**Background**

Rack servers one unit (44.45 mm) high push air through dense heat sinks from a wall of small fans. We need a 40 mm dual-rotor server fan for that wall: an axial fan with two rotors in line in one body. A technician replaces it whole with the lid open, using hand tools.

**Goals**

- Carry off 100 W of heat at an air temperature rise of 15 K, against a resistance of 150 Pa at that flow.
- Run continuously on 12 V and draw no more than 6.5 W.
- Report speed to the host, two pulses a turn.
- Weigh no more than 70 g.
- Volume: 300,000 fans a year.

**Constraints**

- The body is 40 mm square and slides into openings of 40.5 mm. Depth is at most 55 mm.
- Either end mounts on the standard 40 mm fan pattern: four holes on a 32 mm square, for M3 screws or push rivets.
- Fans stand side by side. The leads must stay inside the square along the body and leave only at the inlet end.
- The host has a three-way friction-lock header with 0.64 mm square pins at 2.54 mm pitch: ground, 12 V, speed.
- With the inlet end fastened, the fan must stand a 50 N pull on its outlet end.
- Ambient is -10 to 70 °C, with dust and no liquid. Structural plastics meet UL 94 V-0.
- We make fans and small motors. Our own shop and regular suppliers cover plastics, rubber, die casting, sheet and bar work, sintering, wire forming, grinding, heat treatment, plating, painting, winding and electronics, and we buy catalogue bearings, magnets, fasteners and connectors.

The designer's answer:

## What 100 W asks of the blades

Air at 1.2 kg/m³ takes 100 / (1.2 × 1005 × 15) = 0.0055 m³/s, or 20 m³/h. With a 37.2 mm bore and a 20.6 mm hub the passage is 754 mm², so the air moves at 7.3 m/s. At a nominal 12,000 rpm (about 11,500 at work) the blades' mean radius of 14.45 mm runs at 18.2 m/s.

I assume that half the blade work is lost, so the rotors must supply 300 Pa. Shared equally, each adds 150 / (1.2 × 18.2) = 6.9 m/s of swirl. Blades stall when they slow the air, as they see it, to much less than 0.7 of its entry speed. The first rotor slows it to 0.69. If the second turns the other way, it meets the swirl head-on, slows the air to 0.75 and sends it out nearly straight. If it turns the same way, the ratio is 0.64.

## Choices that fix the layout

| Choice | Taken | Alternative, and why it loses |
|---|---|---|
| Rotation | Opposite | Same way: needs a row of turning vanes between the rotors |
| Drive | Two motors, back to back at mid-length | One motor on a through shaft: turns both rotors the same way. Motors at the outer ends: struts across both mouths and two lead exits |
| Body | Two housings that meet between the motors | One piece: no access to the inner shaft ends, where the rotors are retained |
| Seam | Snap hooks and dowels | Screws: only 1.4 mm lies between bore and side, and the corners hold the host's holes |
| Bearings | Two preloaded ball bearings a rotor | Plain bush: needs running play, and its oil ages at 70 °C |
| Housing material | Glass-filled PBT | Die-cast aluminium: about two thirds heavier for the same shape |

## Where the 48 mm goes

Each stage takes 20 mm from the back of its bearing tube to its mouth. Between the tubes lies an 8 mm hollow, closed at the seam. It holds both shaft ends and leaves height for the leads. The front housing is therefore 28 mm long and the rear one 20 mm.

Three struts carry each motor. Their halves meet at the seam, where they are widest, and thin toward the blades. The front blades clear them by about 6 mm and the rear ones by about 4.6 mm.

The front impeller has five blades and the rear one four shorter ones. Tips run at 18.2 mm radius, with 0.5 to 0.7 mm of gap in the throat. The bore widens by 0.6° toward each mouth, so the cores draw.

## A motor inside a 20.6 mm hub

A four-pole magnet ring, 15.4 mm in the bore, turns round a four-tooth stator. A single-phase motor has dead points. The tooth faces are therefore struck from a centre 0.2 mm off, which makes the air gap run from 0.3 to about 0.55 mm. The rotor parks past its dead point and starts the right way.

Each winding has 4 × 74 turns of 0.13 mm wire, about 10 ohms. Stalled on 12 V it would pass 1.2 A, so the driver must limit current. A sensor on the front board is to give the speed signal; both boards are still drawn bare, without circuit or parts.

If all 3 W of a motor's input reached the shaft, torque would be 3 / 1257 = 2.4 mN·m. I allow 5 mN·m for starting.

## Keeping the rotors in

A spring of 0.3 mm wire, 2.6 mm mean diameter and 2.5 coils has a rate of 79,000 × 0.3⁴ / (8 × 2.6³ × 2.5) = 1.8 N/mm. Compressed by 1.4 mm, it gives 2.5 N. It pushes the hub off the nearer inner ring and draws a slit washer on the shaft's end against the farther one, so one spring preloads both bearings. Even 300 Pa over the whole tip circle is only 0.3 N.

Pushed in 0.5 mm, the hub lands on the tube before the magnet can reach the board.

## The seam

Two 1.6 mm dowels press into six-sided holes 1.54 mm across flats. They crush 0.03 mm a side, leave no play and fit one way round only.

Four hooks, 3.6 mm wide, bend 0.4 mm to pass their ledges. Each arm thins from 0.8 to 0.45 mm, which spreads the bend: about 1.1% strain at the root, against 1.7% for a straight 0.8 mm arm (1.5 × 0.8 × 0.4 / 5.3²). A 45° wedge at the barb overlaps the ledge's edge by 0.04 mm and draws the seam shut.

## Five leads inside the square

Three leads serve the front board and two the rear. They lie one above another in a slot 1.3 mm wide and 5.3 mm deep in one wider strut. Three ribs narrow the slot to between 0.80 and 0.85 mm and pinch the 1 mm leads, so a pull doesn't reach the solder. The rear housing closes the slot. Outside, the leads run in a side groove behind a lip with a 0.8 mm throat. The lip ends 3 mm short of the inlet face, so the leads can turn aside there.

## Pieces and processes at 300,000 a year

| Piece (count) | Material | Process, and what it asks |
|---|---|---|
| Housings (1 + 1) | PBT-GF30 V0 | Moulded round the bearing tube; draft, cored corners, slides for the sides and the rear corners |
| Impellers (1 + 1) | PBT-GF30 V0 | Moulded over shaft and yoke, then balanced; blades must not overlap in plan |
| Shaft (2) | Stainless 420 | Headed, knurled, grooved, hardened, ground through-feed; one ground diameter |
| Yoke (2) | Steel DC01, zinc plated | Drawn from 0.7 mm sheet, then pierced; 1.4 mm inside corner |
| Bearing tube (2) | Brass C360 | Turned in one chucking, so both seats run true |
| Preload spring (2) | Spring steel | Coiled, ends closed |
| Lamination (36) | M270-35A | Progressive die that gives off pegged stacks |
| Bobbins (2 + 2) | PA6 V0 | Moulded; walls of 0.6 mm |
| Terminal pin (4) | Brass C260, tinned | Cut, pointed and headed from wire |
| Driver board (2) | FR4, 0.8 mm | Etched, machine placed, reflowed |
| Rating label (1) | PET | Die cut |

Bought: 682ZZ bearings (4), bonded neodymium rings (2), slit washers (2), winding wire, leads, and a KK 254 plug with three crimp contacts.

## Order of assembly

1. Mould the housings, impellers and lower bobbins round their inserts.
2. Put each stack between its bobbins, wind the teeth, and solder on the board and leads.
3. Glue the stator on the tube. A peg through the board sets its angle.
4. Glue in the magnet, magnetise and balance.
5. Glue in the bearings, add spring and rotor, press the rotor down and push on the slit washer.
6. Lay the leads in their slot and groove, then snap the housings together.
7. Twist the leads, crimp the contacts, fit the plug and label, and test.

## Check against the brief

- **100 W at 15 K against 150 Pa:** to be tested. I estimate 205 Pa at 19 m³/h; 20 m³/h is needed. At 70 °C the air thins to 1.03 kg/m³ and the need grows to 23 m³/h, so the fan curve must be worked out there.
- **12 V, 6.5 W:** rated 5.9 W; to be tested, starting included. For that, each board, motor included, may draw at most 0.27 A.
- **Speed signal:** to be tested; four poles give two pulses a turn. It reports the front rotor only, so a stopped rear rotor goes unreported. This is unsolved: the rear board needs a stall line to the front one, unless the buyer agrees to do without.
- **70 g:** not shown. I estimate 60 g, but pieces, leads and board parts must still be summed.
- **40.5 mm opening:** met. The body is 40 mm, and the wedged hook tips stand about 0.05 mm out at top and bottom.
- **55 mm depth:** met, 48 mm.
- **Mounting pattern:** met at both ends, with 3.5 mm holes on a 32 mm square for M3 screws or push rivets. With screws, either end needs long through ones, as an M3 nut is 5.5 mm across and doesn't fit behind the lugs. At each corner a rivet spreads in a 4 mm gap behind a 7 mm lug; an unbroken rear column would leave it no room. The rear gaps cost slides at the corners of the mould. They also take the place of a flow arrow, so only the front housing has one.
- **Leads inside the square, leaving at the inlet end:** met. In the groove the outermost reaches 19 mm sideways from the axis; the side is at 20 mm.
- **Header:** met by the three-way KK 254 plug, for 0.64 mm pins at 2.54 mm.
- **300,000 a year:** not costed; the processes above are chosen for it.
- **50 N pull:** to be tested. Each hook takes 12.5 N. At its 0.45 mm section that is 8 MPa of tension and, with a 0.6 mm lever, about 60 MPa of bending. This is safe cold but close when hot, so the tips must be thickened unless the grade's strength at 70 °C clearly exceeds it. The seam can open 0.08 mm.
- **-10 to 70 °C, continuous, dust:** to be tested. The bearings are shielded, and I estimate the windings at 20 K above ambient.
- **V-0:** V-0 grades are chosen for housings, impellers and bobbins, but their listings must cover the 0.45 mm hook tips and 0.6 mm bobbin walls. The slit washers hold the rotors and need a V-0 grade too.

Two more weak spots stay open. The seam has no gasket, and only the tip gap limits backflow; the leakage must be measured. The PA6 bobbins also need quick soldering at the pins, for a time still to be set.

design.py (build123d, millimetres) builds the pieces and their assembly, and ends with product, the parts list, where each made piece names the folder of its shop programs. Its other words: bodies: what moves as one, the first standing still; joins: how the copies of a body hold; joints: a tree, each at 0 in the pose drawn; flexible: thin and springy; springs: their two ends; cables: drawn only; order: each copy with the way it comes from, and how far; show: about six seconds of the product at work; stands: false if it is held, hung or bolted down; mounted: what a wall, door or bench holds; part_of: the larger machine; yearly: how many are made in a year; spec: the ratings, loads, sizes and flows of such a product; tools: tool points with their payload.

FILE: design.py
"""Counter-rotating 40 x 40 x 48 server fan: two brushless stages, back to back, on one three-way plug."""
from math import cos, pi, radians, sin, sqrt, tan

from build123d import *


# Both housings: z runs from the seam to the mouth
SIDE, CORNER_R = 40, 4
HOLE_PITCH, HOLE_D = 32, 3.5  # fan 40 mounting face, for M3
HOLE_R = HOLE_PITCH / sqrt(2)
BORE_R, MOUTH_L = 18.6, 2
DRAFT, BORE_DRAFT, DUCT_DRAFT = 0.5, 0.6, 0.8
SLOPE, DUCT_SLOPE = tan(radians(DRAFT)), tan(radians(DUCT_DRAFT))
HOOK_X, HOOK_W, HOOK_L, HOOK_PLAY = 11, 3.6, 6, 0.1
HOOK_T, HOOK_TIP_T, HOOK_FILLET, CATCH_Z, BARB_H, BARB_LAND = 0.8, 0.45, 0.5, 5.3, 0.5, 0.15  # a tapered arm
BARB_WEDGE, LEDGE_Z = 0.22, 5.22  # the wedge at the barb's root springs against the ledge's edge and draws the seam shut
HOOK_Y, CATCH_Y = SIDE / 2 - HOOK_T, SIDE / 2 - HOOK_TIP_T
DOWELS = [(11.5, 17), (-17, -11.5)]  # on the front housing; they meet their holes one way round only
DOWEL_D, DOWEL_L, DOWEL_CRUSH, DOWEL_CHAMFER = 1.6, 2.4, 0.03, 0.3  # round pegs, tight in six-sided holes
ARROW_W, ARROW_H = 0.6, 0.15

# Front housing
FRONT_L, FRONT_DUCT_R, INLET_R, FLANGE_T = 28, 21.2, 19.4, 3
SEAM_FLANGE_T, HOOK_PAD_L, RIB_Z, RIB_T = 3.5, 9.2, 11.8, 5.2
POCKET_W, LUG_L, LUG_BORE_D, LUG_BORE_L = 30.6, 7, 4.3, 21.5
PANEL_W, PANEL_DEPTH, PANEL_ARROW_L, PANEL_MARGIN = 10, 0.25, 6, 2
GROOVE = [(SIDE / 2, 7), (16, 12.7), (16.3, 13), (SIDE / 2, 13.1)]
LIP_T, LIP_L, LIP_W = 1, 3.3, 3  # the leads snap in behind it, and can turn aside before the mounting face

# Rear housing
REAR_L, REAR_DUCT_R, REAR_FLANGE_T, COLUMN_W = 20, 19.9, 2, 9.6
OUTLET_R, REAR_HOLE_D = 19, HOLE_D + 2 * REAR_L * SLOPE  # the holes narrow to size at the outlet
REAR_BORE_L, RIVET_GAP = 13.5, 4  # push rivets spread behind the lugs, as at the inlet
TURN_ARROW_Z, TURN_ARROW_L = 12, 7
LABEL_W, LABEL_L, LABEL_T, LABEL_R, LABEL_Z = 20, 12.5, 0.1, 0.5, 10.3
LABEL_SEAT_R = REAR_DUCT_R - (LABEL_Z - REAR_FLANGE_T) * DUCT_SLOPE

# Motor base: from here on z runs from its back toward the impeller
PEDESTAL = FRONT_L - REAR_L
BASE_R, BASE_WALL, RIM_H, BOSS_D, BOSS_H = 10.2, 1.2, 2.4, 9.6, 2.6
STRUTS, STRUT_W, STRUT_EDGE, FRONT_STRUT_H = 3, 1.6, 0.9, 6.4
LEAD_ANGLE, CHANNEL_W, CHANNEL_H, CHANNEL_WALL = 30, 1.3, 5.3, 0.9
WINDOW_L, WINDOW_W = 2.4, 5.6
PINCH_R, PINCH_H, PINCH_LEAD_IN = 0.6, 0.45, 0.4
PINCHES = [(11.5, 1), (14, -1), (16.5, 1)]  # strain relief: ribs on alternate walls of the channel squeeze every lead
LOCATOR_D, LOCATOR_ANGLE, LOCATOR_PLAY = 1.5, 272, 0.1  # a peg through the board sets the stator's angle

# Bearings and shaft
BEARING_BORE, BEARING_D, BEARING_W = 2, 5, 2.3  # 682ZZ
INNER_RING_D, SHIELD_BORE, OUTER_RING_BORE, SHIELD_DEPTH = 3, 3.06, 4.3, 0.2
TUBE_D, TUBE_L, TUBE_BORE, TUBE_CHAMFER = 6.2, 13.5, 4.4, 0.2
COLLAR_D, COLLAR_Z, COLLAR_L = 7.4, 0.8, 1
UPPER_BEARING_Z, SEAT_D = 11, BEARING_D + 0.02  # outer rings are set in retaining compound, inner rings slide
SHAFT_D, SHAFT_L, SHAFT_Z, SHAFT_CHAMFER = BEARING_BORE - 0.01, 20, -1.4, 0.25
NECK_D, NECK_Z, NECK_W = 1.7, 16.8, 0.6
CLIP_BORE, CLIP_D, CLIP_T, CLIP_SLIT = 1.6, 3.2, 0.25, 0.1  # slit washer for a 2 mm shaft; it bears on the inner ring only
CLIP_GROOVE_D, CLIP_GROOVE_W = 1.55, 0.5
SPRING_WIRE, SPRING_D, SPRING_COILS, SPRING_FREE, SPRING_L = 0.3, 2.9, 2.5, 3.8, 2.4
SPRING_Z = UPPER_BEARING_Z + BEARING_W
HUB_SEAT_Z = SPRING_Z + SPRING_L

# Stator
GLUE = 0.1
TEETH, SHEETS, SHEET_T, STACK_Z = 4, 18, 0.35, 7.5
STACK_L = SHEETS * SHEET_T
CORE_D, TOOTH_W, SHOE_R, SLOT_W, SHEET_FILLET = 8.1, 2.2, 6.5, 1.4, 0.25
POLE_R, POLE_SHIFT = 7.25, 0.2  # the wedge-shaped air gap parks the rotor past its dead point
SHOE_ANGLE = 5  # the shoes are turned forward, so that the Hall sensor switches early
PEG_D, PEG_H, PEG_R, PEG_GRIP = 0.8, 0.2, 6.1, 0.02
LINER_T, BOBBIN_PLAY, PLATE_T, CHEEK_R, THROAT_W, BOBBIN_COLLAR_D = 0.6, 0.05, 0.6, 7.3, 1.2, 8.2
LINER_L, LINING = STACK_L / 2 - BOBBIN_PLAY, BOBBIN_PLAY + LINER_T
FORMER_W, COIL_R, COIL_REACH = TOOTH_W + 2 * LINING, CORE_D / 2 + LINING, SHOE_R - LINING
COIL_T, COIL_SIDE, TAIL_W = 1.7, 2.2, 0.2  # the wire's pile on the ends of a tooth, and in a slot
CHEEK_H = PLATE_T + COIL_T
PINS, PIN_D, PIN_L, PIN_R, PIN_CHAMFER = 2, 0.5, 5, 6.6, 0.1
PIN_HEAD_D, PIN_HEAD_H = 0.8, 0.3
PIN_Z = STACK_Z - PLATE_T - PIN_L
PIN_SPOTS = [(0, PIN_R), (-PIN_R, 0)]  # end and start of the winding
BOARD_D, BOARD_BORE, BOARD_T, BOARD_HOLE_D = 20, TUBE_D + 0.2, 0.8, 0.8
PAD_R, PAD_ANGLE, PAD_PITCH = 7.2, 225, 1.9
PAD_SPOTS = [Vector(PAD_R, way * PAD_PITCH).rotate(Axis.Z, PAD_ANGLE) for way in (-1, 0, 1)]  # ground, 12 V, speed (wired on the front board only)
LOCATOR_SPOT = Vector(PAD_R, 0).rotate(Axis.Z, LOCATOR_ANGLE)

# Rotors
HUB_R, HUB_Z, HUB_TOP, NOSE_R, DIMPLE_D, TIP_R = 10.3, 4.9, 19, 3.2, 3.4, 18.2
GATE_R, GATE_D, GATE_DEPTH = 2.7, 1.4, 0.15
HUB_BOSS_D, SPRING_CUP_D, END_GAP = 5.8, 3.2, 0.5  # pushed in, the hub lands on the tube before the magnet meets the board
YOKE_D, YOKE_T, YOKE_TOP, YOKE_FILLET, YOKE_HOLE_D = 18.4, 0.7, 17.5, 1.4, 5
KEYS, KEY_D, KEY_R = 4, 1.6, 5
MAGNET_BORE, MAGNET_L, MAGNET_PLAY = 15.4, 9.5, 0.03
YOKE_Z = YOKE_TOP - YOKE_T - YOKE_FILLET - MAGNET_L  # the magnet is pushed in up to the yoke's corner, flush with its rim
# Blades: count, wrap angle, and the heights of the leading and trailing edge at the root and at the tip
FRONT_BLADES = (5, 64, (16.4, 6.4), (18.6, 5))
REAR_BLADES = (4, 54, (7.4, 16), (7.6, 17))
BLADE_T = (0.7, 1.3, 1.5, 1.4, 1.3, 1.2, 1)  # along the axis, from the leading edge back
ROOT_R, CAMBER, TIP_FILLET, BLADE_ANGLE = 9.4, 0.3, 1, -3

# Three-way fan plug of the Molex KK 254 pattern, for a friction-lock header with 0.64 square pins: x runs from the leads to the nose
WAYS, PITCH, PLUG_L, PLUG_W, PLUG_H, PLUG_CHAMFER = 3, 2.54, 12.8, 8.2, 4.8, 0.8
LATCH_X, LATCH_L, LATCH_W = 7.6, 3.4, 1
ENTRY_W, FUNNEL = 0.8, 0.5
CELL_L, CELL_W, CELL_H, CELL_Z = 12, PITCH - 0.6, 2.9, 0.8
ENTRY_Z = CELL_Z + CELL_H - ENTRY_W / 2
KEY_RIB_L, KEY_RIB_W, KEY_RIB_H, KEY_RIB_Y, KEY_RIB_CHAMFER = 7, 0.8, 1.5, 3.1, 0.4
RAMP_L, RAMP_H, RAMP_ANGLE = 2.4, 0.5, 30

# Crimp contact. A bent strip is a row of lengths and bends, each bend its angle
STRIP_T, BEND_R, TONGUE_R, TONGUE_W, CONTACT_X, BACK_L = 0.2, 0.4, 0.6, 1.2, 0.7, 10.35
TONGUE = [(90, 0.3), (75, 3.3), (40, 0.5)]  # free; the header's pin bends it 0.5
CONTACT_W, EAR_X, EAR_H = 1.8, 4.6, 2.8  # the ears stiffen the back, and keep it from rising off the lance's catch
LANCE_L, LANCE_W, LANCE_ANGLE, LANCE_PLAY, SLIT_W = 2.8, 0.9, 11, 0.15, 0.05
LANCE_X = LATCH_X - CONTACT_X + LANCE_PLAY
SPINE_W = 0.6
BARRELS = [(0.4, 1.2, 0.9, 1.8), (2.2, 1.6, 0.7, 0.22)]  # as crimped: start, length, and the room inside round the insulation, round the strands

# Leads, 28 AWG: colour, stage, way, height in the strut, place in the groove, lane under the fan
LEAD_D, TWIST_R, TWIST_PITCH = 1, 0.9, 17
LEADS = [("#d8232f", 0, 1, 3, (18.5, 12.5), 1), ("#f2d21b", 0, 2, 4, (17.5, 12.5), 2), ("#d8232f", 1, 1, 1, (18.5, 10.5), 0),
         ("#151515", 1, 0, 0, (18.5, 11.5), -1), ("#151515", 0, 0, 2, (17.5, 11.5), -2)]
LOOP = [(20.5, -4, 32), (26, -11, 29), (42, -19, 18), (66, -4, 5), (86, 36, 1.5), (88, 64, 1.5), (78, 96, 1.5), (60, 104, 1.5),
        (51, 94, 1.5), (46, 75, 1.5), (43, 59, 1.5), (37, 43, 1.5), (29, 38.5, 1.5)]
UNDER_Y, PLUG_AT, PLUG_HEADING, PLUG_TILT = 39, (-29.7, 41.3), 127, 44

UP = (Align.CENTER, Align.CENTER, Align.MIN)
DOWN = (Align.CENTER, Align.CENTER, Align.MAX)
FROM_X = (Align.MIN, Align.CENTER)


def drafted(diameter, length):
    with BuildPart() as part:
        Cone(diameter / 2, diameter / 2 - length * SLOPE, length, align=UP)
    return part.part


def dowel(diameter, length):
    with BuildPart() as part:
        Cylinder(diameter / 2, length, align=UP)
        chamfer(part.edges().sort_by(Axis.Z)[-1], DOWEL_CHAMFER)
    return part.part


def dowel_holes():
    with BuildPart() as part:
        with BuildSketch():
            with Locations(*DOWELS):
                RegularPolygon(DOWEL_D / 2 - DOWEL_CRUSH, 6, major_radius=False)
        extrude(amount=DOWEL_L + DOWEL_CHAMFER)
    return part.part


def duct(length, mouth_r):
    """The air passage, which opens to a bell mouth."""
    throat = length - MOUTH_L
    with BuildPart() as part:
        with BuildSketch(Plane.XZ):
            Polygon((0, 0), (BORE_R, 0), (BORE_R + throat * tan(radians(BORE_DRAFT)), throat), (mouth_r, length), (0, length), align=None)
        revolve(axis=Axis.Z)
    return part.part


def arrow(length):
    with BuildSketch() as sketch:
        Rectangle(length - 2 * ARROW_W, ARROW_W, align=FROM_X)
        Polygon((length, 0), (length - 3 * ARROW_W, 1.5 * ARROW_W), (length - 3 * ARROW_W, -1.5 * ARROW_W), align=None)
    return sketch.sketch


def rivet_gaps(low, high):
    """Gaps behind the corner lugs, where a push rivet spreads."""
    with BuildPart() as part:
        for angle in range(45, 360, 90):
            with BuildSketch(Plane.YZ.rotated((0, 0, angle)).offset(HOLE_R)):
                with Locations((0, (low + high) / 2)):
                    Rectangle(SIDE / 2, high - low + 0.1)
            extrude(amount=2 * CORNER_R, taper=-2 * DRAFT)
    return part.part


def motor_base(pedestal, strut_h):
    """The dish that carries a motor, with its struts; the wide one, along x, takes the leads."""
    with BuildPart() as part:
        for k in range(STRUTS):
            root, edge = (STRUT_W, STRUT_EDGE) if k else (CHANNEL_W + 2 * CHANNEL_WALL, CHANNEL_W + 1.6 * CHANNEL_WALL)
            with BuildSketch(Plane.YZ.rotated((0, 0, 360 * k / STRUTS)).offset(BASE_R - BASE_WALL / 2)):
                Polygon((-root / 2, 0), (root / 2, 0), (edge / 2, strut_h), (-edge / 2, strut_h), align=None)
            extrude(amount=BORE_R - BASE_R + BASE_WALL)
        add(drafted(2 * BASE_R, pedestal + RIM_H))
        with Locations((0, 0, pedestal + BASE_WALL)):
            Cylinder(BASE_R - BASE_WALL, RIM_H, align=UP, mode=Mode.SUBTRACT)
        if pedestal:
            add(drafted(2 * (BASE_R - BASE_WALL), pedestal), mode=Mode.SUBTRACT)
        with Locations((0, 0, pedestal)):
            Cylinder(BOSS_D / 2, BOSS_H, align=UP)
            Cylinder(TUBE_D / 2, BOSS_H, align=UP, mode=Mode.SUBTRACT)
            add(make_bearing_tube(), mode=Mode.SUBTRACT)
        with Locations((PAD_R, 0, pedestal)):
            Box(WINDOW_L, WINDOW_W, BASE_WALL, align=UP, mode=Mode.SUBTRACT)
        with Locations((0, 0, pedestal + BASE_WALL)), Locations(LOCATOR_SPOT.rotate(Axis.Z, -PAD_ANGLE)):
            add(dowel(LOCATOR_D, BOSS_H + BOARD_T + DOWEL_CHAMFER - BASE_WALL))
    return part.part


def lead_channel():
    with BuildPart() as rib:
        Cylinder(PINCH_R, CHANNEL_H, align=UP)
        chamfer(rib.edges().sort_by(Axis.Z)[0], PINCH_LEAD_IN)
    with BuildPart() as part:
        with BuildSketch():
            with Locations((PAD_R, 0)):
                Rectangle(FRONT_DUCT_R - PAD_R, CHANNEL_W, align=FROM_X)
        extrude(amount=CHANNEL_H, taper=DRAFT)
        with Locations(*[(r, side * (CHANNEL_W / 2 + PINCH_R - PINCH_H)) for r, side in PINCHES]):
            add(rib.part, mode=Mode.SUBTRACT)
    return Rot(0, 0, LEAD_ANGLE) * part.part


def make_front_housing():
    gap_low, gap_high = RIB_Z + RIB_T, FRONT_L - LUG_L
    # Pockets in all four sides lay bare the round duct and its corner lugs
    with BuildPart() as pockets:
        for angle, pad in zip(range(0, 360, 90), 2 * (SEAM_FLANGE_T, HOOK_PAD_L)):
            with BuildSketch(Plane.YZ.rotated((0, 0, angle)).offset(SIDE / 2)):
                for low, high in ((pad, RIB_Z), (gap_low, FRONT_L - FLANGE_T)):
                    with Locations((0, (low + high) / 2)):
                        Rectangle(POCKET_W, high - low)
            extrude(amount=-CORNER_R, taper=DRAFT)
        with BuildSketch():
            Circle(FRONT_DUCT_R)
            for angle in (45, -45):
                SlotCenterToCenter(2 * HOLE_R, 2 * CORNER_R, rotation=angle)
        extrude(amount=FRONT_L, mode=Mode.SUBTRACT)
    with BuildPart() as part:
        with BuildSketch():
            RectangleRounded(SIDE, SIDE, CORNER_R)
        extrude(amount=FRONT_L)
        add(pockets.part, mode=Mode.SUBTRACT)
        add(rivet_gaps(gap_low, gap_high), mode=Mode.SUBTRACT)
        with GridLocations(HOLE_PITCH, HOLE_PITCH, 2, 2):
            Cylinder(HOLE_D / 2, FRONT_L, align=UP, mode=Mode.SUBTRACT)
            add(drafted(LUG_BORE_D, LUG_BORE_L), mode=Mode.SUBTRACT)
        add(duct(FRONT_L, INLET_R), mode=Mode.SUBTRACT)
        # Notches for the hooks: a ramp, then the ledge and the pit for the barb
        pit, end = CATCH_Y - BARB_H - HOOK_PLAY, HOOK_L + HOOK_PLAY
        with BuildSketch(Plane.YZ.offset(HOOK_X), Plane.YZ.offset(-HOOK_X)):
            Polygon((SIDE / 2, 0), (SIDE / 2, end), (pit, end), (pit, LEDGE_Z), (CATCH_Y - HOOK_PLAY, LEDGE_Z),
                    (HOOK_Y - HOOK_PLAY, HOOK_FILLET), (HOOK_Y - HOOK_FILLET, 0), align=None)
            mirror(about=Plane.YZ)
        extrude(amount=HOOK_W / 2 + HOOK_PLAY, both=True, mode=Mode.SUBTRACT)
        add(dowel_holes(), mode=Mode.SUBTRACT)
        # Groove for the leads along the right side
        with BuildSketch():
            Polygon(*GROOVE, align=None)
        extrude(amount=FRONT_L, dir=(0, 0, 1), mode=Mode.SUBTRACT)
        with Locations((SIDE / 2, GROOVE[-1][1] - LIP_L, FRONT_L - FLANGE_T)):
            Box(LIP_T, HOLE_PITCH / 2 - GROOVE[-1][1] + LIP_L, LIP_W, align=(Align.MAX, Align.MIN, Align.MAX))
        # Sunk panel on the left side, with arrows for flow and rotation
        panel_l = FRONT_L - FLANGE_T - SEAM_FLANGE_T
        with BuildSketch(Plane((-SIDE / 2, 0, SEAM_FLANGE_T + panel_l / 2), x_dir=(0, 0, -1), z_dir=(1, 0, 0))):
            Rectangle(panel_l, PANEL_W)
            with Locations((panel_l / 2 - PANEL_ARROW_L - PANEL_MARGIN / 2, 0), Location((PANEL_MARGIN - panel_l / 2, PANEL_ARROW_L / 2), -90)):
                add(arrow(PANEL_ARROW_L), mode=Mode.SUBTRACT)
        extrude(amount=PANEL_DEPTH, mode=Mode.SUBTRACT)
        add(motor_base(PEDESTAL, FRONT_STRUT_H), rotation=(0, 0, LEAD_ANGLE))
        add(lead_channel(), mode=Mode.SUBTRACT)
    return part.part


def make_rear_housing():
    # Raised arrow for rotation, on the left of the round wall
    with BuildPart() as mark:
        with BuildSketch(Plane.YZ):
            with Locations((0, TURN_ARROW_Z)):
                add(arrow(TURN_ARROW_L))
        extrude(amount=SIDE / 2)
        Cylinder(REAR_DUCT_R - (TURN_ARROW_Z - REAR_FLANGE_T) * DUCT_SLOPE + ARROW_H, REAR_L, align=UP, mode=Mode.INTERSECT)
    with BuildPart() as part:
        # Round wall between four corner columns, on a square flange
        with BuildSketch(Plane.XY.offset(REAR_FLANGE_T)):
            for angle in (45, -45):
                Rectangle(2 * SIDE, COLUMN_W, rotation=angle)
            Circle(REAR_DUCT_R)
        extrude(amount=REAR_L - REAR_FLANGE_T, taper=DUCT_DRAFT)
        Box(SIDE + 1, SIDE + 1, REAR_FLANGE_T, align=UP)
        with BuildSketch():
            RectangleRounded(SIDE, SIDE, CORNER_R)
        extrude(amount=REAR_L, taper=DUCT_DRAFT, mode=Mode.INTERSECT)
        with GridLocations(HOLE_PITCH, HOLE_PITCH, 2, 2):
            add(drafted(REAR_HOLE_D, REAR_L), mode=Mode.SUBTRACT)
            add(drafted(LUG_BORE_D, REAR_BORE_L), mode=Mode.SUBTRACT)
        add(rivet_gaps(REAR_L - LUG_L - RIVET_GAP, REAR_L - LUG_L), mode=Mode.SUBTRACT)
        add(mark.part)
        add(duct(REAR_L, OUTLET_R), mode=Mode.SUBTRACT)
        # Snap hooks
        barb_y = CATCH_Y - BARB_H
        with BuildSketch(Plane.YZ.offset(HOOK_X), Plane.YZ.offset(-HOOK_X)) as hook:
            Polygon((SIDE / 2, 0), (HOOK_Y, HOOK_T), (HOOK_Y - HOOK_T, 0), (HOOK_Y, 0), (CATCH_Y, BARB_WEDGE - CATCH_Z), (CATCH_Y - BARB_WEDGE, -CATCH_Z),
                    (barb_y, -CATCH_Z), (barb_y, -CATCH_Z - BARB_LAND), (CATCH_Y, -HOOK_L), (SIDE / 2, -HOOK_L), align=None)
            fillet(hook.vertices().sort_by_distance((HOOK_Y, 0, 0))[0], HOOK_FILLET)
            mirror(about=Plane.YZ)
        extrude(amount=HOOK_W / 2, both=True)
        with Locations(*[(-x, y) for x, y in DOWELS]):
            add(dowel(DOWEL_D, DOWEL_L), rotation=(180, 0, 0))
        add(motor_base(0, RIM_H), rotation=(0, 0, 180 - LEAD_ANGLE))
    return part.part


def blade_stations(count, wrap, root, tip):
    """For each section of a blade: its plane, its middle height at root and tip, and its thickness. It steepens toward the trailing edge."""
    for k, thickness in enumerate(BLADE_T):
        along = k / (len(BLADE_T) - 1)
        rise = along * (1 - CAMBER + CAMBER * along)
        yield Plane.XZ.rotated((0, 0, -wrap * along)), *(lead + (trail - lead) * rise for lead, trail in (root, tip)), thickness


def under_blades(blades):
    """The room beneath the blades, down past the hub's rim."""
    with BuildPart() as room:
        for plane, root, tip, _ in blade_stations(*blades):
            with BuildSketch(plane):
                Polygon((ROOT_R, 0), (SIDE / 2, 0), (SIDE / 2, root + (tip - root) * (SIDE / 2 - ROOT_R) / (BORE_R - ROOT_R)), (ROOT_R, root), align=None)
        loft()
    return PolarLocations(0, blades[0]) * room.part

def impeller(blades):
    """Both impellers turn anticlockwise about their own z."""
    # Beneath the blades the hub is drafted toward its rim
    with BuildPart() as relief:
        add(under_blades(blades))
        waist = HUB_R - (HUB_TOP - NOSE_R - HUB_Z) * SLOPE
        Cone(waist - (HUB_TOP - NOSE_R) * SLOPE, waist + NOSE_R * SLOPE, HUB_TOP, align=UP, mode=Mode.SUBTRACT)
    with BuildPart() as blade:
        for plane, root, tip, t in blade_stations(*blades):
            with BuildSketch(plane):
                Polygon((ROOT_R, root - t / 2), (BORE_R, tip - t / 2), (BORE_R, tip + t / 2), (ROOT_R, root + t / 2), align=None)
        loft()
        with BuildSketch() as plan:
            Circle(TIP_R)
            Rectangle(SIDE, SIDE, align=(Align.CENTER, Align.MAX), mode=Mode.INTERSECT)
            fillet(plan.vertices(), TIP_FILLET)
        extrude(amount=REAR_L, mode=Mode.INTERSECT)
    with BuildPart() as part:
        with Locations((0, 0, HUB_Z)):
            add(drafted(2 * HUB_R, HUB_TOP - HUB_Z))
        fillet(part.edges().sort_by(Axis.Z)[-1], NOSE_R)
        add(relief.part, mode=Mode.SUBTRACT)
        with PolarLocations(0, blades[0]):
            add(blade.part)
        # Balancing grooves, where putty brings each rotor to grade G6.3: inside this rim, and in the yoke's corner behind the magnet
        Cylinder(YOKE_D / 2, YOKE_Z, align=UP, mode=Mode.SUBTRACT)
        # The hub grips the yoke through its holes, and the shaft by its neck
        add(cup(0), mode=Mode.SUBTRACT)
        with Locations((0, 0, YOKE_TOP)):
            Cylinder(YOKE_HOLE_D / 2, YOKE_T, align=DOWN)
            with PolarLocations(KEY_R, KEYS):
                Cylinder(KEY_D / 2, YOKE_T, align=DOWN)
        with Locations((0, 0, HUB_SEAT_Z)):
            Cylinder(HUB_BOSS_D / 2, YOKE_TOP - YOKE_T - HUB_SEAT_Z, align=UP)
        with Locations((0, 0, TUBE_L + END_GAP)):
            add(sleeve(SPRING_CUP_D, HUB_BOSS_D, HUB_SEAT_Z - TUBE_L - END_GAP))
        add(make_shaft(), mode=Mode.SUBTRACT)
        with Locations((0, 0, HUB_TOP)):
            Cone(SHAFT_D / 2 + 0.1, DIMPLE_D / 2, HUB_TOP - SHAFT_Z - SHAFT_L + SHAFT_CHAMFER, align=DOWN, mode=Mode.SUBTRACT)
            with Locations((-GATE_R, 0)):
                Cylinder(GATE_D / 2, GATE_DEPTH, align=DOWN, mode=Mode.SUBTRACT)
    return part.part


def make_front_impeller():
    return impeller(FRONT_BLADES)


def make_rear_impeller():
    return impeller(REAR_BLADES)


def cup(inset):
    """The yoke's outside, or with its thickness as inset, its inside."""
    with BuildPart() as part:
        with Locations((0, 0, YOKE_Z)):
            Cylinder(YOKE_D / 2 - inset, YOKE_TOP - inset - YOKE_Z, align=UP)
        fillet(part.edges().sort_by(Axis.Z)[-1], YOKE_FILLET + YOKE_T - inset)
    return part.part


def make_yoke():
    with BuildPart() as part:
        add(cup(0))
        add(cup(YOKE_T), mode=Mode.SUBTRACT)
        Hole(YOKE_HOLE_D / 2)
        with PolarLocations(KEY_R, KEYS):
            Hole(KEY_D / 2)
    return part.part


def sleeve(bore, outside, length):
    with BuildPart() as part:
        Cylinder(outside / 2, length, align=UP)
        Hole(bore / 2)
    return part.part


def make_magnet_ring():
    return sleeve(MAGNET_BORE, YOKE_D - 2 * YOKE_T - MAGNET_PLAY, MAGNET_L)


def make_shaft():
    with BuildPart() as part:
        with Locations((0, 0, SHAFT_Z)):
            Cylinder(SHAFT_D / 2, SHAFT_L, align=UP)  # knurled in the hub
        chamfer(part.edges().filter_by(GeomType.CIRCLE), SHAFT_CHAMFER)
        for z, root, width in ((-CLIP_T, CLIP_GROOVE_D, CLIP_GROOVE_W), (NECK_Z, NECK_D, NECK_W)):
            with Locations((0, 0, z)):
                add(sleeve(root, BEARING_D, width), mode=Mode.SUBTRACT)
    return part.part


def make_bearing_tube():
    with BuildPart() as part:
        Cylinder(TUBE_D / 2, TUBE_L, align=UP)
        with Locations((0, 0, COLLAR_Z)):
            Cylinder(COLLAR_D / 2, COLLAR_L, align=UP)  # knurled
        Hole(TUBE_BORE / 2)
        # Seats for two 682ZZ bearings
        Cylinder(SEAT_D / 2, BEARING_W, align=UP, mode=Mode.SUBTRACT)
        with Locations((0, 0, UPPER_BEARING_Z)):
            Cylinder(SEAT_D / 2, TUBE_L, align=UP, mode=Mode.SUBTRACT)
        ends = part.edges().filter_by(GeomType.CIRCLE).group_by(Axis.Z)
        chamfer([*ends[-1], ends[0].sort_by(SortBy.RADIUS)[0]], TUBE_CHAMFER)
    return part.part


def make_bearing_inner_ring():
    return sleeve(BEARING_BORE, INNER_RING_D, BEARING_W)


def make_bearing_outer_ring():
    with BuildPart() as part:
        add(sleeve(OUTER_RING_BORE, BEARING_D, BEARING_W))
        with Locations((0, 0, SHIELD_DEPTH)):
            add(sleeve(SHIELD_BORE, OUTER_RING_BORE, BEARING_W - 2 * SHIELD_DEPTH))
    return part.part


def make_preload_spring():
    return sleeve(SPRING_D - 2 * SPRING_WIRE, SPRING_D, SPRING_L)


def make_retaining_clip():
    with BuildPart() as part:
        add(sleeve(CLIP_BORE, CLIP_D, CLIP_T))
        Box(CLIP_D, CLIP_SLIT, CLIP_T, align=(*FROM_X, Align.MIN), mode=Mode.SUBTRACT)
    return part.part


def make_lamination():
    apex = SLOT_W / sqrt(2)
    with BuildSketch() as tooth:
        with Locations((0, POLE_SHIFT)):
            Circle(POLE_R)
        Circle(SHOE_R, mode=Mode.SUBTRACT)
        Polygon((apex, 0), (apex + POLE_R, -POLE_R), (apex + POLE_R, POLE_R), rotation=SHOE_ANGLE, align=None, mode=Mode.INTERSECT)
        Rectangle((SHOE_R + POLE_R) / 2, TOOTH_W, align=FROM_X)
    with BuildPart() as part:
        with BuildSketch() as outline:
            Circle(CORE_D / 2)
            with PolarLocations(0, TEETH):
                add(tooth.sketch)
            fillet(outline.vertices(), SHEET_FILLET)
            Circle((TUBE_D + GLUE) / 2, mode=Mode.SUBTRACT)
        extrude(amount=SHEET_T)
        # Half-sheared pegs lock each sheet in the next
        with PolarLocations(PEG_R, 2):
            Cylinder((PEG_D + PEG_GRIP) / 2, SHEET_T + PEG_H, align=UP)
            Cylinder(PEG_D / 2, PEG_H, align=UP, mode=Mode.SUBTRACT)
    return part.part


def slots(inset):
    """The four winding slots, so far in from the iron."""
    with BuildSketch() as sketch:
        Circle(SHOE_R - inset)
        Circle(CORE_D / 2 + inset, mode=Mode.SUBTRACT)
        for angle in (0, 90):
            Rectangle(SIDE, TOOTH_W + 2 * inset, rotation=angle, mode=Mode.SUBTRACT)
        if inset < SHEET_FILLET:
            fillet(sketch.vertices(), SHEET_FILLET)
    return sketch.sketch


def bobbin(collar_h, hand):
    """It lies on the stack at z = 0. Its liners cover core, teeth and shoes in every slot; collar and cheeks hold the end turns."""
    with BuildPart() as part:
        with BuildSketch():
            Circle(CHEEK_R)
        extrude(amount=CHEEK_H)
        with BuildSketch():
            add(slots(BOBBIN_PLAY))
        extrude(amount=-LINER_L)
        with BuildSketch(Plane.XY.offset(PLATE_T)):
            Circle(COIL_REACH)
        extrude(amount=COIL_T, mode=Mode.SUBTRACT)
        with BuildSketch():
            add(slots(LINING))
            with PolarLocations(COIL_R + LINER_T, TEETH, start_angle=45 + hand * SHOE_ANGLE):
                Rectangle(CHEEK_R, THROAT_W, align=FROM_X)
        extrude(amount=STACK_L, both=True, mode=Mode.SUBTRACT)
        with Locations((0, 0, PLATE_T)):
            add(drafted(BOBBIN_COLLAR_D, collar_h - PLATE_T))
        Cone((TUBE_D + GLUE) / 2, (TUBE_D + GLUE) / 2 + collar_h * SLOPE, collar_h, align=UP, mode=Mode.SUBTRACT)
    return part.part


def make_upper_bobbin():
    with BuildPart() as part:
        add(bobbin(CHEEK_H, 1))
        with PolarLocations(PEG_R, 2):
            Cylinder(PEG_D / 2 + 2 * BOBBIN_PLAY, PEG_H + BOBBIN_PLAY, align=UP, mode=Mode.SUBTRACT)
    return part.part


def make_lower_bobbin():
    with BuildPart() as part:
        add(bobbin(STACK_Z - BOSS_H - BOARD_T, -1), rotation=(180, 0, 0))
        with Locations((0, 0, PIN_Z - STACK_Z)), Locations(*PIN_SPOTS):
            add(make_terminal_pin(), mode=Mode.SUBTRACT)
    return part.part


def make_winding():
    """One wire of 10 ohms: four coils in alternate senses. The crossovers run round the lower collar, and the ends are wrapped on the pins."""
    former_h = STACK_L + 2 * PLATE_T
    with BuildPart() as part:
        for k in range(TEETH):
            with BuildSketch(Plane.YZ.rotated((0, 0, 360 * k / TEETH)).offset(FORMER_W / 2 + COIL_SIDE / 2)):
                with Locations((0, STACK_L / 2)):
                    RectangleRounded(FORMER_W + 2 * COIL_SIDE, former_h + 2 * COIL_T, COIL_T)
                    Rectangle(FORMER_W, former_h, mode=Mode.SUBTRACT)
            extrude(amount=SHOE_R)
        with BuildSketch():
            Circle(COIL_REACH)
            Circle(BOBBIN_COLLAR_D / 2, mode=Mode.SUBTRACT)
            for angle in (45, -45):
                Rectangle(SIDE, TAIL_W, rotation=angle, mode=Mode.SUBTRACT)
        extrude(amount=2 * former_h, both=True, mode=Mode.INTERSECT)
        with Locations((0, 0, STACK_L / 2)):
            Cylinder(COIL_R, former_h, mode=Mode.SUBTRACT)
        with BuildSketch(Plane.XZ):
            with Locations((-BOBBIN_COLLAR_D / 2 - TAIL_W, -PLATE_T - COIL_T / 2)):
                Circle(TAIL_W / 2)
        revolve(axis=Axis.Z, revolution_arc=270)
        tail = PIN_R - COIL_R
        with Locations((0, 0, -CHEEK_H - TAIL_W / 2)), PolarLocations(PIN_R, PINS, start_angle=90, angular_range=180):
            Cylinder(PIN_D / 2 + TAIL_W, 3 * TAIL_W, align=DOWN)
            Box(tail, TAIL_W, TAIL_W, align=(Align.MAX, Align.CENTER, Align.MAX))
            with Locations((TAIL_W / 2 - tail, 0, 0)):
                Box(TAIL_W, TAIL_W, 2 * TAIL_W)
            Cylinder(PIN_D / 2, 3 * TAIL_W, align=DOWN, mode=Mode.SUBTRACT)
    return part.part


def make_terminal_pin():
    with BuildPart() as part:
        Cylinder(PIN_D / 2, PIN_L, align=UP)
        chamfer(part.edges().sort_by(Axis.Z)[0], PIN_CHAMFER)
        with Locations((0, 0, PIN_L)):
            Cylinder(PIN_HEAD_D / 2, PIN_HEAD_H, align=DOWN)
    return part.part


def make_driver_board():
    with BuildPart() as part:
        add(sleeve(BOARD_BORE, BOARD_D, BOARD_T))
        with Locations(*PIN_SPOTS, *PAD_SPOTS):
            Hole(BOARD_HOLE_D / 2)
        with Locations(LOCATOR_SPOT):
            Hole((LOCATOR_D + LOCATOR_PLAY) / 2)
    return part.part


def make_rating_label():
    half = LABEL_W / 2 / (LABEL_SEAT_R + LABEL_T / 2)
    with BuildPart() as part:
        with Locations((0, -LABEL_SEAT_R, 0)):
            Cylinder(LABEL_SEAT_R + LABEL_T, LABEL_L)
            Cylinder(LABEL_SEAT_R, LABEL_L, mode=Mode.SUBTRACT)
        with BuildSketch(Plane.XZ):
            RectangleRounded((2 * LABEL_SEAT_R + LABEL_T) * sin(half), LABEL_L, LABEL_R)
        extrude(amount=LABEL_W / 2, both=True, mode=Mode.INTERSECT)
    return part.part


def make_plug_housing():
    with BuildPart() as part:
        Box(PLUG_L, PLUG_W, PLUG_H, align=(*FROM_X, Align.MIN))
        chamfer(part.edges().filter_by(Axis.Y).group_by(Axis.X)[-1].sort_by(Axis.Z)[0], PLUG_CHAMFER)
        # Keying ribs, and the ramp that the header's tongue grips
        with BuildSketch(Plane.XY.offset(PLUG_H)) as ribs:
            with Locations((PLUG_L - KEY_RIB_L / 2, 0)), GridLocations(0, 2 * KEY_RIB_Y, 1, 2):
                Rectangle(KEY_RIB_L, KEY_RIB_W)
            chamfer(ribs.vertices().group_by(Axis.X)[-1].sort_by(Axis.Y)[1:3], KEY_RIB_CHAMFER)
        extrude(amount=KEY_RIB_H)
        with BuildSketch(Plane.XZ):
            Polygon((PLUG_L - RAMP_L, PLUG_H), (PLUG_L, PLUG_H), (PLUG_L - RAMP_L + RAMP_H / tan(radians(RAMP_ANGLE)), PLUG_H + RAMP_H), align=None)
        extrude(amount=KEY_RIB_Y, both=True)
        with GridLocations(0, PITCH, 1, WAYS):
            with Locations((0, 0, CELL_Z)):
                Box(CELL_L, CELL_W, CELL_H, align=(*FROM_X, Align.MIN), mode=Mode.SUBTRACT)
            with Locations((PLUG_L, 0, ENTRY_Z)):
                Box(2 * (PLUG_L - CELL_L), ENTRY_W, ENTRY_W, mode=Mode.SUBTRACT)
            with Locations((LATCH_X, 0, 0)):
                Box(LATCH_L, LATCH_W, CELL_Z, align=(*FROM_X, Align.MIN), mode=Mode.SUBTRACT)
        # A funnel leads each pin in
        with BuildSketch(Plane.YZ.offset(PLUG_L - FUNNEL)):
            with Locations((0, ENTRY_Z)), GridLocations(PITCH, 0, WAYS, 1):
                Rectangle(ENTRY_W, ENTRY_W)
        extrude(amount=FUNNEL, taper=-45, mode=Mode.SUBTRACT)
    return part.part


def strip(start, heading, length, bends, radius=BEND_R):
    """The section of a bent strip, from a point on its middle line."""
    with BuildSketch() as sketch:
        with BuildLine():
            edge = PolarLine(start, length, heading)
            for angle, leg in bends:
                arc = JernArc(edge @ 1, edge % 1, radius + STRIP_T / 2, angle)
                edge = Line(arc @ 1, arc @ 1 + (arc % 1) * leg)
        trace(line_width=STRIP_T)
    return sketch.sketch


def make_crimp_contact():
    with BuildPart() as part:
        # Back, and the tongue that presses the header's pin against the roof of its cell
        with BuildSketch(Plane.XZ):
            add(strip((EAR_X, STRIP_T / 2), 0, BACK_L - EAR_X, TONGUE, TONGUE_R))
        extrude(amount=TONGUE_W / 2, both=True)
        Box(EAR_X, SPINE_W, STRIP_T, align=(*FROM_X, Align.MIN))
        with BuildSketch(Plane.YZ.offset(EAR_X)):
            add(strip((0, STRIP_T / 2), 0, CONTACT_W / 2 - 2 * STRIP_T, [(90, EAR_H - 2 * STRIP_T)], STRIP_T))
            mirror(about=Plane.YZ)
        extrude(amount=LANCE_X + LANCE_L - EAR_X)
        # The lance springs into the plug's window
        with Locations((LANCE_X - SLIT_W, 0)):
            Box(LANCE_L + SLIT_W, LANCE_W + 2 * SLIT_W, STRIP_T, align=(*FROM_X, Align.MIN), mode=Mode.SUBTRACT)
        leg = LANCE_L - STRIP_T - radians(LANCE_ANGLE) * (BEND_R + STRIP_T / 2)
        with BuildSketch(Plane.XZ):
            add(strip((LANCE_X + LANCE_L, STRIP_T / 2), 180, STRIP_T, [(LANCE_ANGLE, leg)]))
        extrude(amount=LANCE_W / 2, both=True)
        # The barrels come open, on a reel, and are crimped to the height that one lead or two ask; one height is drawn
        for x, length, width, height in BARRELS:
            with BuildSketch(Plane.YZ.offset(x)):
                with Locations((0, STRIP_T + height / 2)):
                    RectangleRounded(width + 2 * STRIP_T, height + 2 * STRIP_T, 1.5 * STRIP_T)
                    RectangleRounded(width, height, STRIP_T / 2, mode=Mode.SUBTRACT)
            extrude(amount=length)
    return part.part


AXIS_Z = SIDE / 2 + LEAD_D
FRONT = Plane((0, FRONT_L, AXIS_Z), x_dir=(1, 0, 0), z_dir=(0, -1, 0)).location
REAR = Plane((0, FRONT_L, AXIS_Z), x_dir=(-1, 0, 0), z_dir=(0, 1, 0)).location
STAGES = [FRONT * Pos(0, 0, PEDESTAL), REAR]
STATORS = [stage * Rot(0, 0, angle - PAD_ANGLE) for stage, angle in zip(STAGES, (LEAD_ANGLE, 180 - LEAD_ANGLE))]
ROTORS = [stage * Rot(0, 0, BLADE_ANGLE) for stage in STAGES]
PLUG = Pos(*PLUG_AT, PLUG_H * cos(radians(PLUG_TILT))) * Rot(0, 0, PLUG_HEADING) * Rot(0, -PLUG_TILT, 0) * Rot(180, 0, 0)
CONTACTS = [PLUG * Pos(CONTACT_X, way * PITCH, CELL_Z) for way in (-1, 0, 1)]


def lead(k, colour, stage, way, level, spot, lane):
    """From a board, between the ribs of the wide strut, along the side groove, twisted round the loop, and into the plug."""
    def stop(place, point, direction):
        at = (place * Pos(point)).position
        return ["frame", at, (place * Pos(Vector(point) + direction)).position - at]

    strut, z, world = FRONT * Rot(0, 0, LEAD_ANGLE), LEAD_D * (0.6 + level), Location()
    through = [stop(STATORS[stage] * Pos(PAD_SPOTS[way]), (0, 0, BOSS_H), (0, 0, -1)),
               stop(STATORS[stage] * Pos(PAD_SPOTS[way]), (0, 0, BASE_WALL / 2), (0, 0, -1)),
               *[stop(strut, (r, -side * PINCH_H / 2, z), (1, 0, 0)) for r, side in ((BASE_R - BASE_WALL, 0), *PINCHES, (BORE_R + 2 * LEAD_D, 0))],
               *[stop(FRONT, (*spot, height), (0, 0, 1)) for height in (z + 3 * LEAD_D, FRONT_L)]]
    loop = Spline(*LOOP)
    steps = round(4 * loop.length / TWIST_PITCH)
    for step in range(steps + 1):
        along = loop % (step / steps)
        out = along.cross(Axis.Z.direction).normalized().rotate(Axis((0, 0, 0), along), -360 * (step / 4 + k / len(LEADS))) * TWIST_R
        through.append(stop(world, loop @ (step / steps) + out, along + out.cross(along) * (2 * pi / TWIST_PITCH)))
    through += [stop(world, (x, UNDER_Y + lane * LEAD_D, LEAD_D / 2), (-1, 0, 0)) for x in (SIDE / 2, -SIDE / 2)]
    through += [stop(CONTACTS[way], (x, 0, STRIP_T + LEAD_D * (0.5 + stage)), (1, 0, sag)) for x, sag in ((-CONTACT_X, 0.5), (BARRELS[1][0], 0))]
    return {"d": LEAD_D, "finish": f"{colour} plastic", "through": through}

if __name__ == "__main__":
    tube, shaft, yoke, magnet = make_bearing_tube(), make_shaft(), make_yoke(), make_magnet_ring()
    inner, outer, spring, clip = make_bearing_inner_ring(), make_bearing_outer_ring(), make_preload_spring(), make_retaining_clip()
    sheet, lower, upper, winding = make_lamination(), make_lower_bobbin(), make_upper_bobbin(), make_winding()
    pin, board, contact = make_terminal_pin(), make_driver_board(), make_crimp_contact()
    assembly = Compound(children=[
        FRONT * make_front_housing(),  # Front housing-1
        REAR * make_rear_housing(),  # Rear housing-1
        ROTORS[0] * make_front_impeller(),  # Front impeller-1
        ROTORS[1] * make_rear_impeller(),  # Rear impeller-1
        *[at * shaft for at in ROTORS],  # Shaft
        *[at * yoke for at in ROTORS],  # Yoke
        *[at * Pos(0, 0, YOKE_Z) * magnet for at in ROTORS],  # Magnet ring
        *[at * tube for at in STAGES],  # Bearing tube
        *[at * Pos(0, 0, z) * inner for at in STAGES for z in (0, UPPER_BEARING_Z)],  # Bearing inner ring
        *[at * Pos(0, 0, z) * outer for at in STAGES for z in (0, UPPER_BEARING_Z)],  # Bearing outer ring
        *[at * Pos(0, 0, SPRING_Z) * spring for at in STAGES],  # Preload spring
        *[at * Pos(0, 0, -CLIP_T) * clip for at in STAGES],  # Retaining clip
        *[at * Pos(0, 0, STACK_Z + k * SHEET_T) * sheet for at in STATORS for k in range(SHEETS)],  # Lamination
        *[at * Pos(0, 0, STACK_Z) * lower for at in STATORS],  # Lower bobbin
        *[at * Pos(0, 0, STACK_Z + STACK_L) * upper for at in STATORS],  # Upper bobbin
        *[at * Pos(0, 0, STACK_Z) * winding for at in STATORS],  # Winding
        *[at * Pos(*spot, PIN_Z) * pin for at in STATORS for spot in PIN_SPOTS],  # Terminal pin
        *[at * Pos(0, 0, BOSS_H) * board for at in STATORS],  # Driver board
        REAR * Pos(0, LABEL_SEAT_R, LABEL_Z) * Rot(DUCT_DRAFT, 0, 0) * make_rating_label(),  # Rating label-1
        PLUG * make_plug_housing(),  # Plug housing-1
        *[at * contact for at in CONTACTS],  # Crimp contact
    ])


def copies(name, count, n):
    """The copies of a piece that belong to stage n."""
    return [f"{name}-{count * (n - 1) + k + 1}" for k in range(count)]


def rotor_copies(n, end):
    return [f"{end} impeller-1", *(f"{name}-{n}" for name in ("Shaft", "Yoke", "Magnet ring", "Preload spring", "Retaining clip")),
            *copies("Bearing inner ring", 2, n)]


def stage_joins(n, end):
    tube, sheets = f"Bearing tube-{n}", copies("Lamination", SHEETS, n)
    return [[f"{end} housing-1", tube, "overmould"], [f"{end} impeller-1", f"Shaft-{n}", "overmould"], [f"{end} impeller-1", f"Yoke-{n}", "overmould"],
            [f"Magnet ring-{n}", f"Yoke-{n}", "glue"], [f"Retaining clip-{n}", f"Shaft-{n}", "snap"],
            *([ring, tube, "glue"] for ring in copies("Bearing outer ring", 2, n)),
            *([sheet, tube, "glue"] for sheet in sheets[:-1]), *([*pair, "press"] for pair in zip(sheets, sheets[1:])),
            *([f"Winding-{n}", f"{side} bobbin-{n}", "tie"] for side in ("Lower", "Upper")),
            *([pin, f"{other}-{n}", how] for pin in copies("Terminal pin", PINS, n)
              for other, how in (("Lower bobbin", "overmould"), ("Winding", "solder"), ("Driver board", "solder")))]


def stage_steps(n, end, out):
    """Stack, stator, rotor, and the stage that they make; out is the way along y from the base to the mouth."""
    def put(*names, side=1, travel=25):
        return {"put": list(names), "from": [0, side * out, 0], "travel": travel}

    return [{"group": f"{end} stack", "steps": [*map(put, copies("Lamination", SHEETS, n))]},
            {"group": f"{end} stator", "steps": [
                {"put": copies("Terminal pin", PINS, n)}, put(f"Lower bobbin-{n}"), put(f"@{end} stack"),
                put(f"Upper bobbin-{n}"), {"put": [f"Winding-{n}"], "in_place": "wound"}, put(f"Driver board-{n}", side=-1)]},
            {"group": f"{end} rotor", "steps": [
                {"put": [f"Yoke-{n}", f"Shaft-{n}"]}, put(f"{end} impeller-1"), put(f"Magnet ring-{n}", side=-1), put(f"Preload spring-{n}", side=-1)]},
            {"group": f"{end} stage", "steps": [
                {"put": [f"Bearing tube-{n}"]}, put(f"{end} housing-1", side=-1, travel=40), put(f"@{end} stator"),
                *(put(f"Bearing inner ring-{k}", f"Bearing outer ring-{k}", side=side) for k, side in ((2 * n - 1, -1), (2 * n, 1))),
                put(f"@{end} rotor"), put(f"Retaining clip-{n}", side=-1)]}]


ENDS = [(1, "Front", -1), (2, "Rear", 1)]
HOUSING = {"material": "PBT-GF30 V0", "finish": "#3a4144 plastic"}
BOBBIN = {"material": "PA6 V0", "finish": "#e8e4d4 plastic"}
BEARING = {"bought": "ball bearing 682ZZ 2 x 5 x 2.3", "material": "bearing steel 100Cr6", "finish": "steel"}
product = {
    "name": "40 mm counter-rotating server fan",
    "yearly": 300000,
    "pieces": {
        "Front housing": {"folder": "front_housing", **HOUSING},
        "Rear housing": {"folder": "rear_housing", **HOUSING},
        "Front impeller": {"folder": "front_impeller", **HOUSING},
        "Rear impeller": {"folder": "rear_impeller", **HOUSING},
        "Shaft": {"folder": "shaft", "material": "stainless steel 420", "finish": "steel"},
        "Yoke": {"folder": "yoke", "material": "steel DC01", "finish": "zinc steel"},
        "Magnet ring": {"bought": "moulded ring magnet 17 x 15.4 x 9.5, 4 poles, 0.4 T", "material": "bonded neodymium", "finish": "dark grey paint", "grams": 2},
        "Bearing tube": {"folder": "bearing_tube", "material": "brass C360", "finish": "brass"},
        "Bearing inner ring": BEARING,
        "Bearing outer ring": BEARING,
        "Preload spring": {"folder": "preload_spring", "material": "spring steel", "finish": "steel"},
        "Retaining clip": {"bought": "slit retaining washer 1.6 x 3.2 x 0.25", "material": "PA6", "finish": "black plastic", "flexible": True},
        "Lamination": {"folder": "lamination", "material": "electrical steel M270-35A", "finish": "steel"},  # the strip comes with its insulating coat
        "Lower bobbin": {"folder": "lower_bobbin", **BOBBIN},
        "Upper bobbin": {"folder": "upper_bobbin", **BOBBIN},
        "Winding": {"bought": "enamelled copper wire 0.13, class F, 4 x 74 turns, 12 V 3 W", "material": "copper", "finish": "copper", "grams": 1},
        "Terminal pin": {"folder": "terminal_pin", "material": "brass C260", "finish": "tin"},
        "Driver board": {"folder": "driver_board", "material": "FR4", "finish": "green plastic"},
        "Rating label": {"folder": "rating_label", "material": "PET", "finish": "white plastic"},
        "Plug housing": {"bought": "crimp housing KK 254, 3 ways, with ramp and ribs (Molex 2695)", "material": "PA6 V0", "finish": "#efe8c4 plastic"},
        "Crimp contact": {"bought": "crimp terminal KK 254, 22 to 30 AWG, tinned (Molex 2759)", "material": "phosphor bronze", "finish": "tin", "flexible": True},
    },
    "bodies": {"frame": ["Front housing-1", "Rear housing-1"], **{f"{end.lower()} rotor": rotor_copies(n, end) for n, end, _ in ENDS}},
    "joins": [["Rear housing-1", "Front housing-1", "snap"], ["Rating label-1", "Rear housing-1", "glue"],
              *([f"Crimp contact-{k + 1}", "Plug housing-1", "snap"] for k in range(WAYS)),
              *(join for n, end, _ in ENDS for join in stage_joins(n, end))],
    "joints": [{"name": f"{end.lower()} spin", "type": "hinge", "on": "frame", "moves": f"{end.lower()} rotor",
                "at": STAGES[n - 1].position, "axis": [0, out, 0]} for n, end, out in ENDS],
    "cables": [lead(k, *row) for k, row in enumerate(LEADS)],
    "order": [*(step for stage in ENDS for step in stage_steps(*stage)),
              {"put": ["@Front stage"]}, {"put": ["@Rear stage"], "from": [0, 1, 0], "travel": 15},
              {"put": ["Rating label-1"], "from": [0, 0, 1], "travel": 10}, {"put": ["Plug housing-1"], "from": [0, 0, 1], "travel": 10},
              {"put": [f"Crimp contact-{k + 1}" for k in range(WAYS)], "from": -Plane(PLUG).x_dir, "travel": PLUG_L}],
    "springs": [{"copy": f"Preload spring-{n}", **{key: [f"{end.lower()} rotor", (STAGES[n - 1] * Pos(0, 0, z)).position]
                                                   for key, z in (("from", SPRING_Z), ("to", HUB_SEAT_Z))}} for n, end, _ in ENDS],
    "show": [{"move": {"front spin": 1800, "rear spin": 1620}, "seconds": 6, "steady": True}],
    "stands": False,
    "mounted": ["Front housing-1"],
    "part_of": "1U server",
    "spec": {"volts": 12, "watts": 5.9, "grams": 60, "mates": [["Front housing-1", "fan 40"], ["Rear housing-1", "fan 40"]],
             "swap": {"pull": [0, 0, 1], "grip": "Front housing-1", "tools": True},
             "air": {"in": [0, -1, 0], "watts": 100, "rise": 15},  # this fan's share of the server's heat
             "loads": [{"on": "Rear housing-1", "newtons": 50, "way": [0, 1, 0]}]},
}
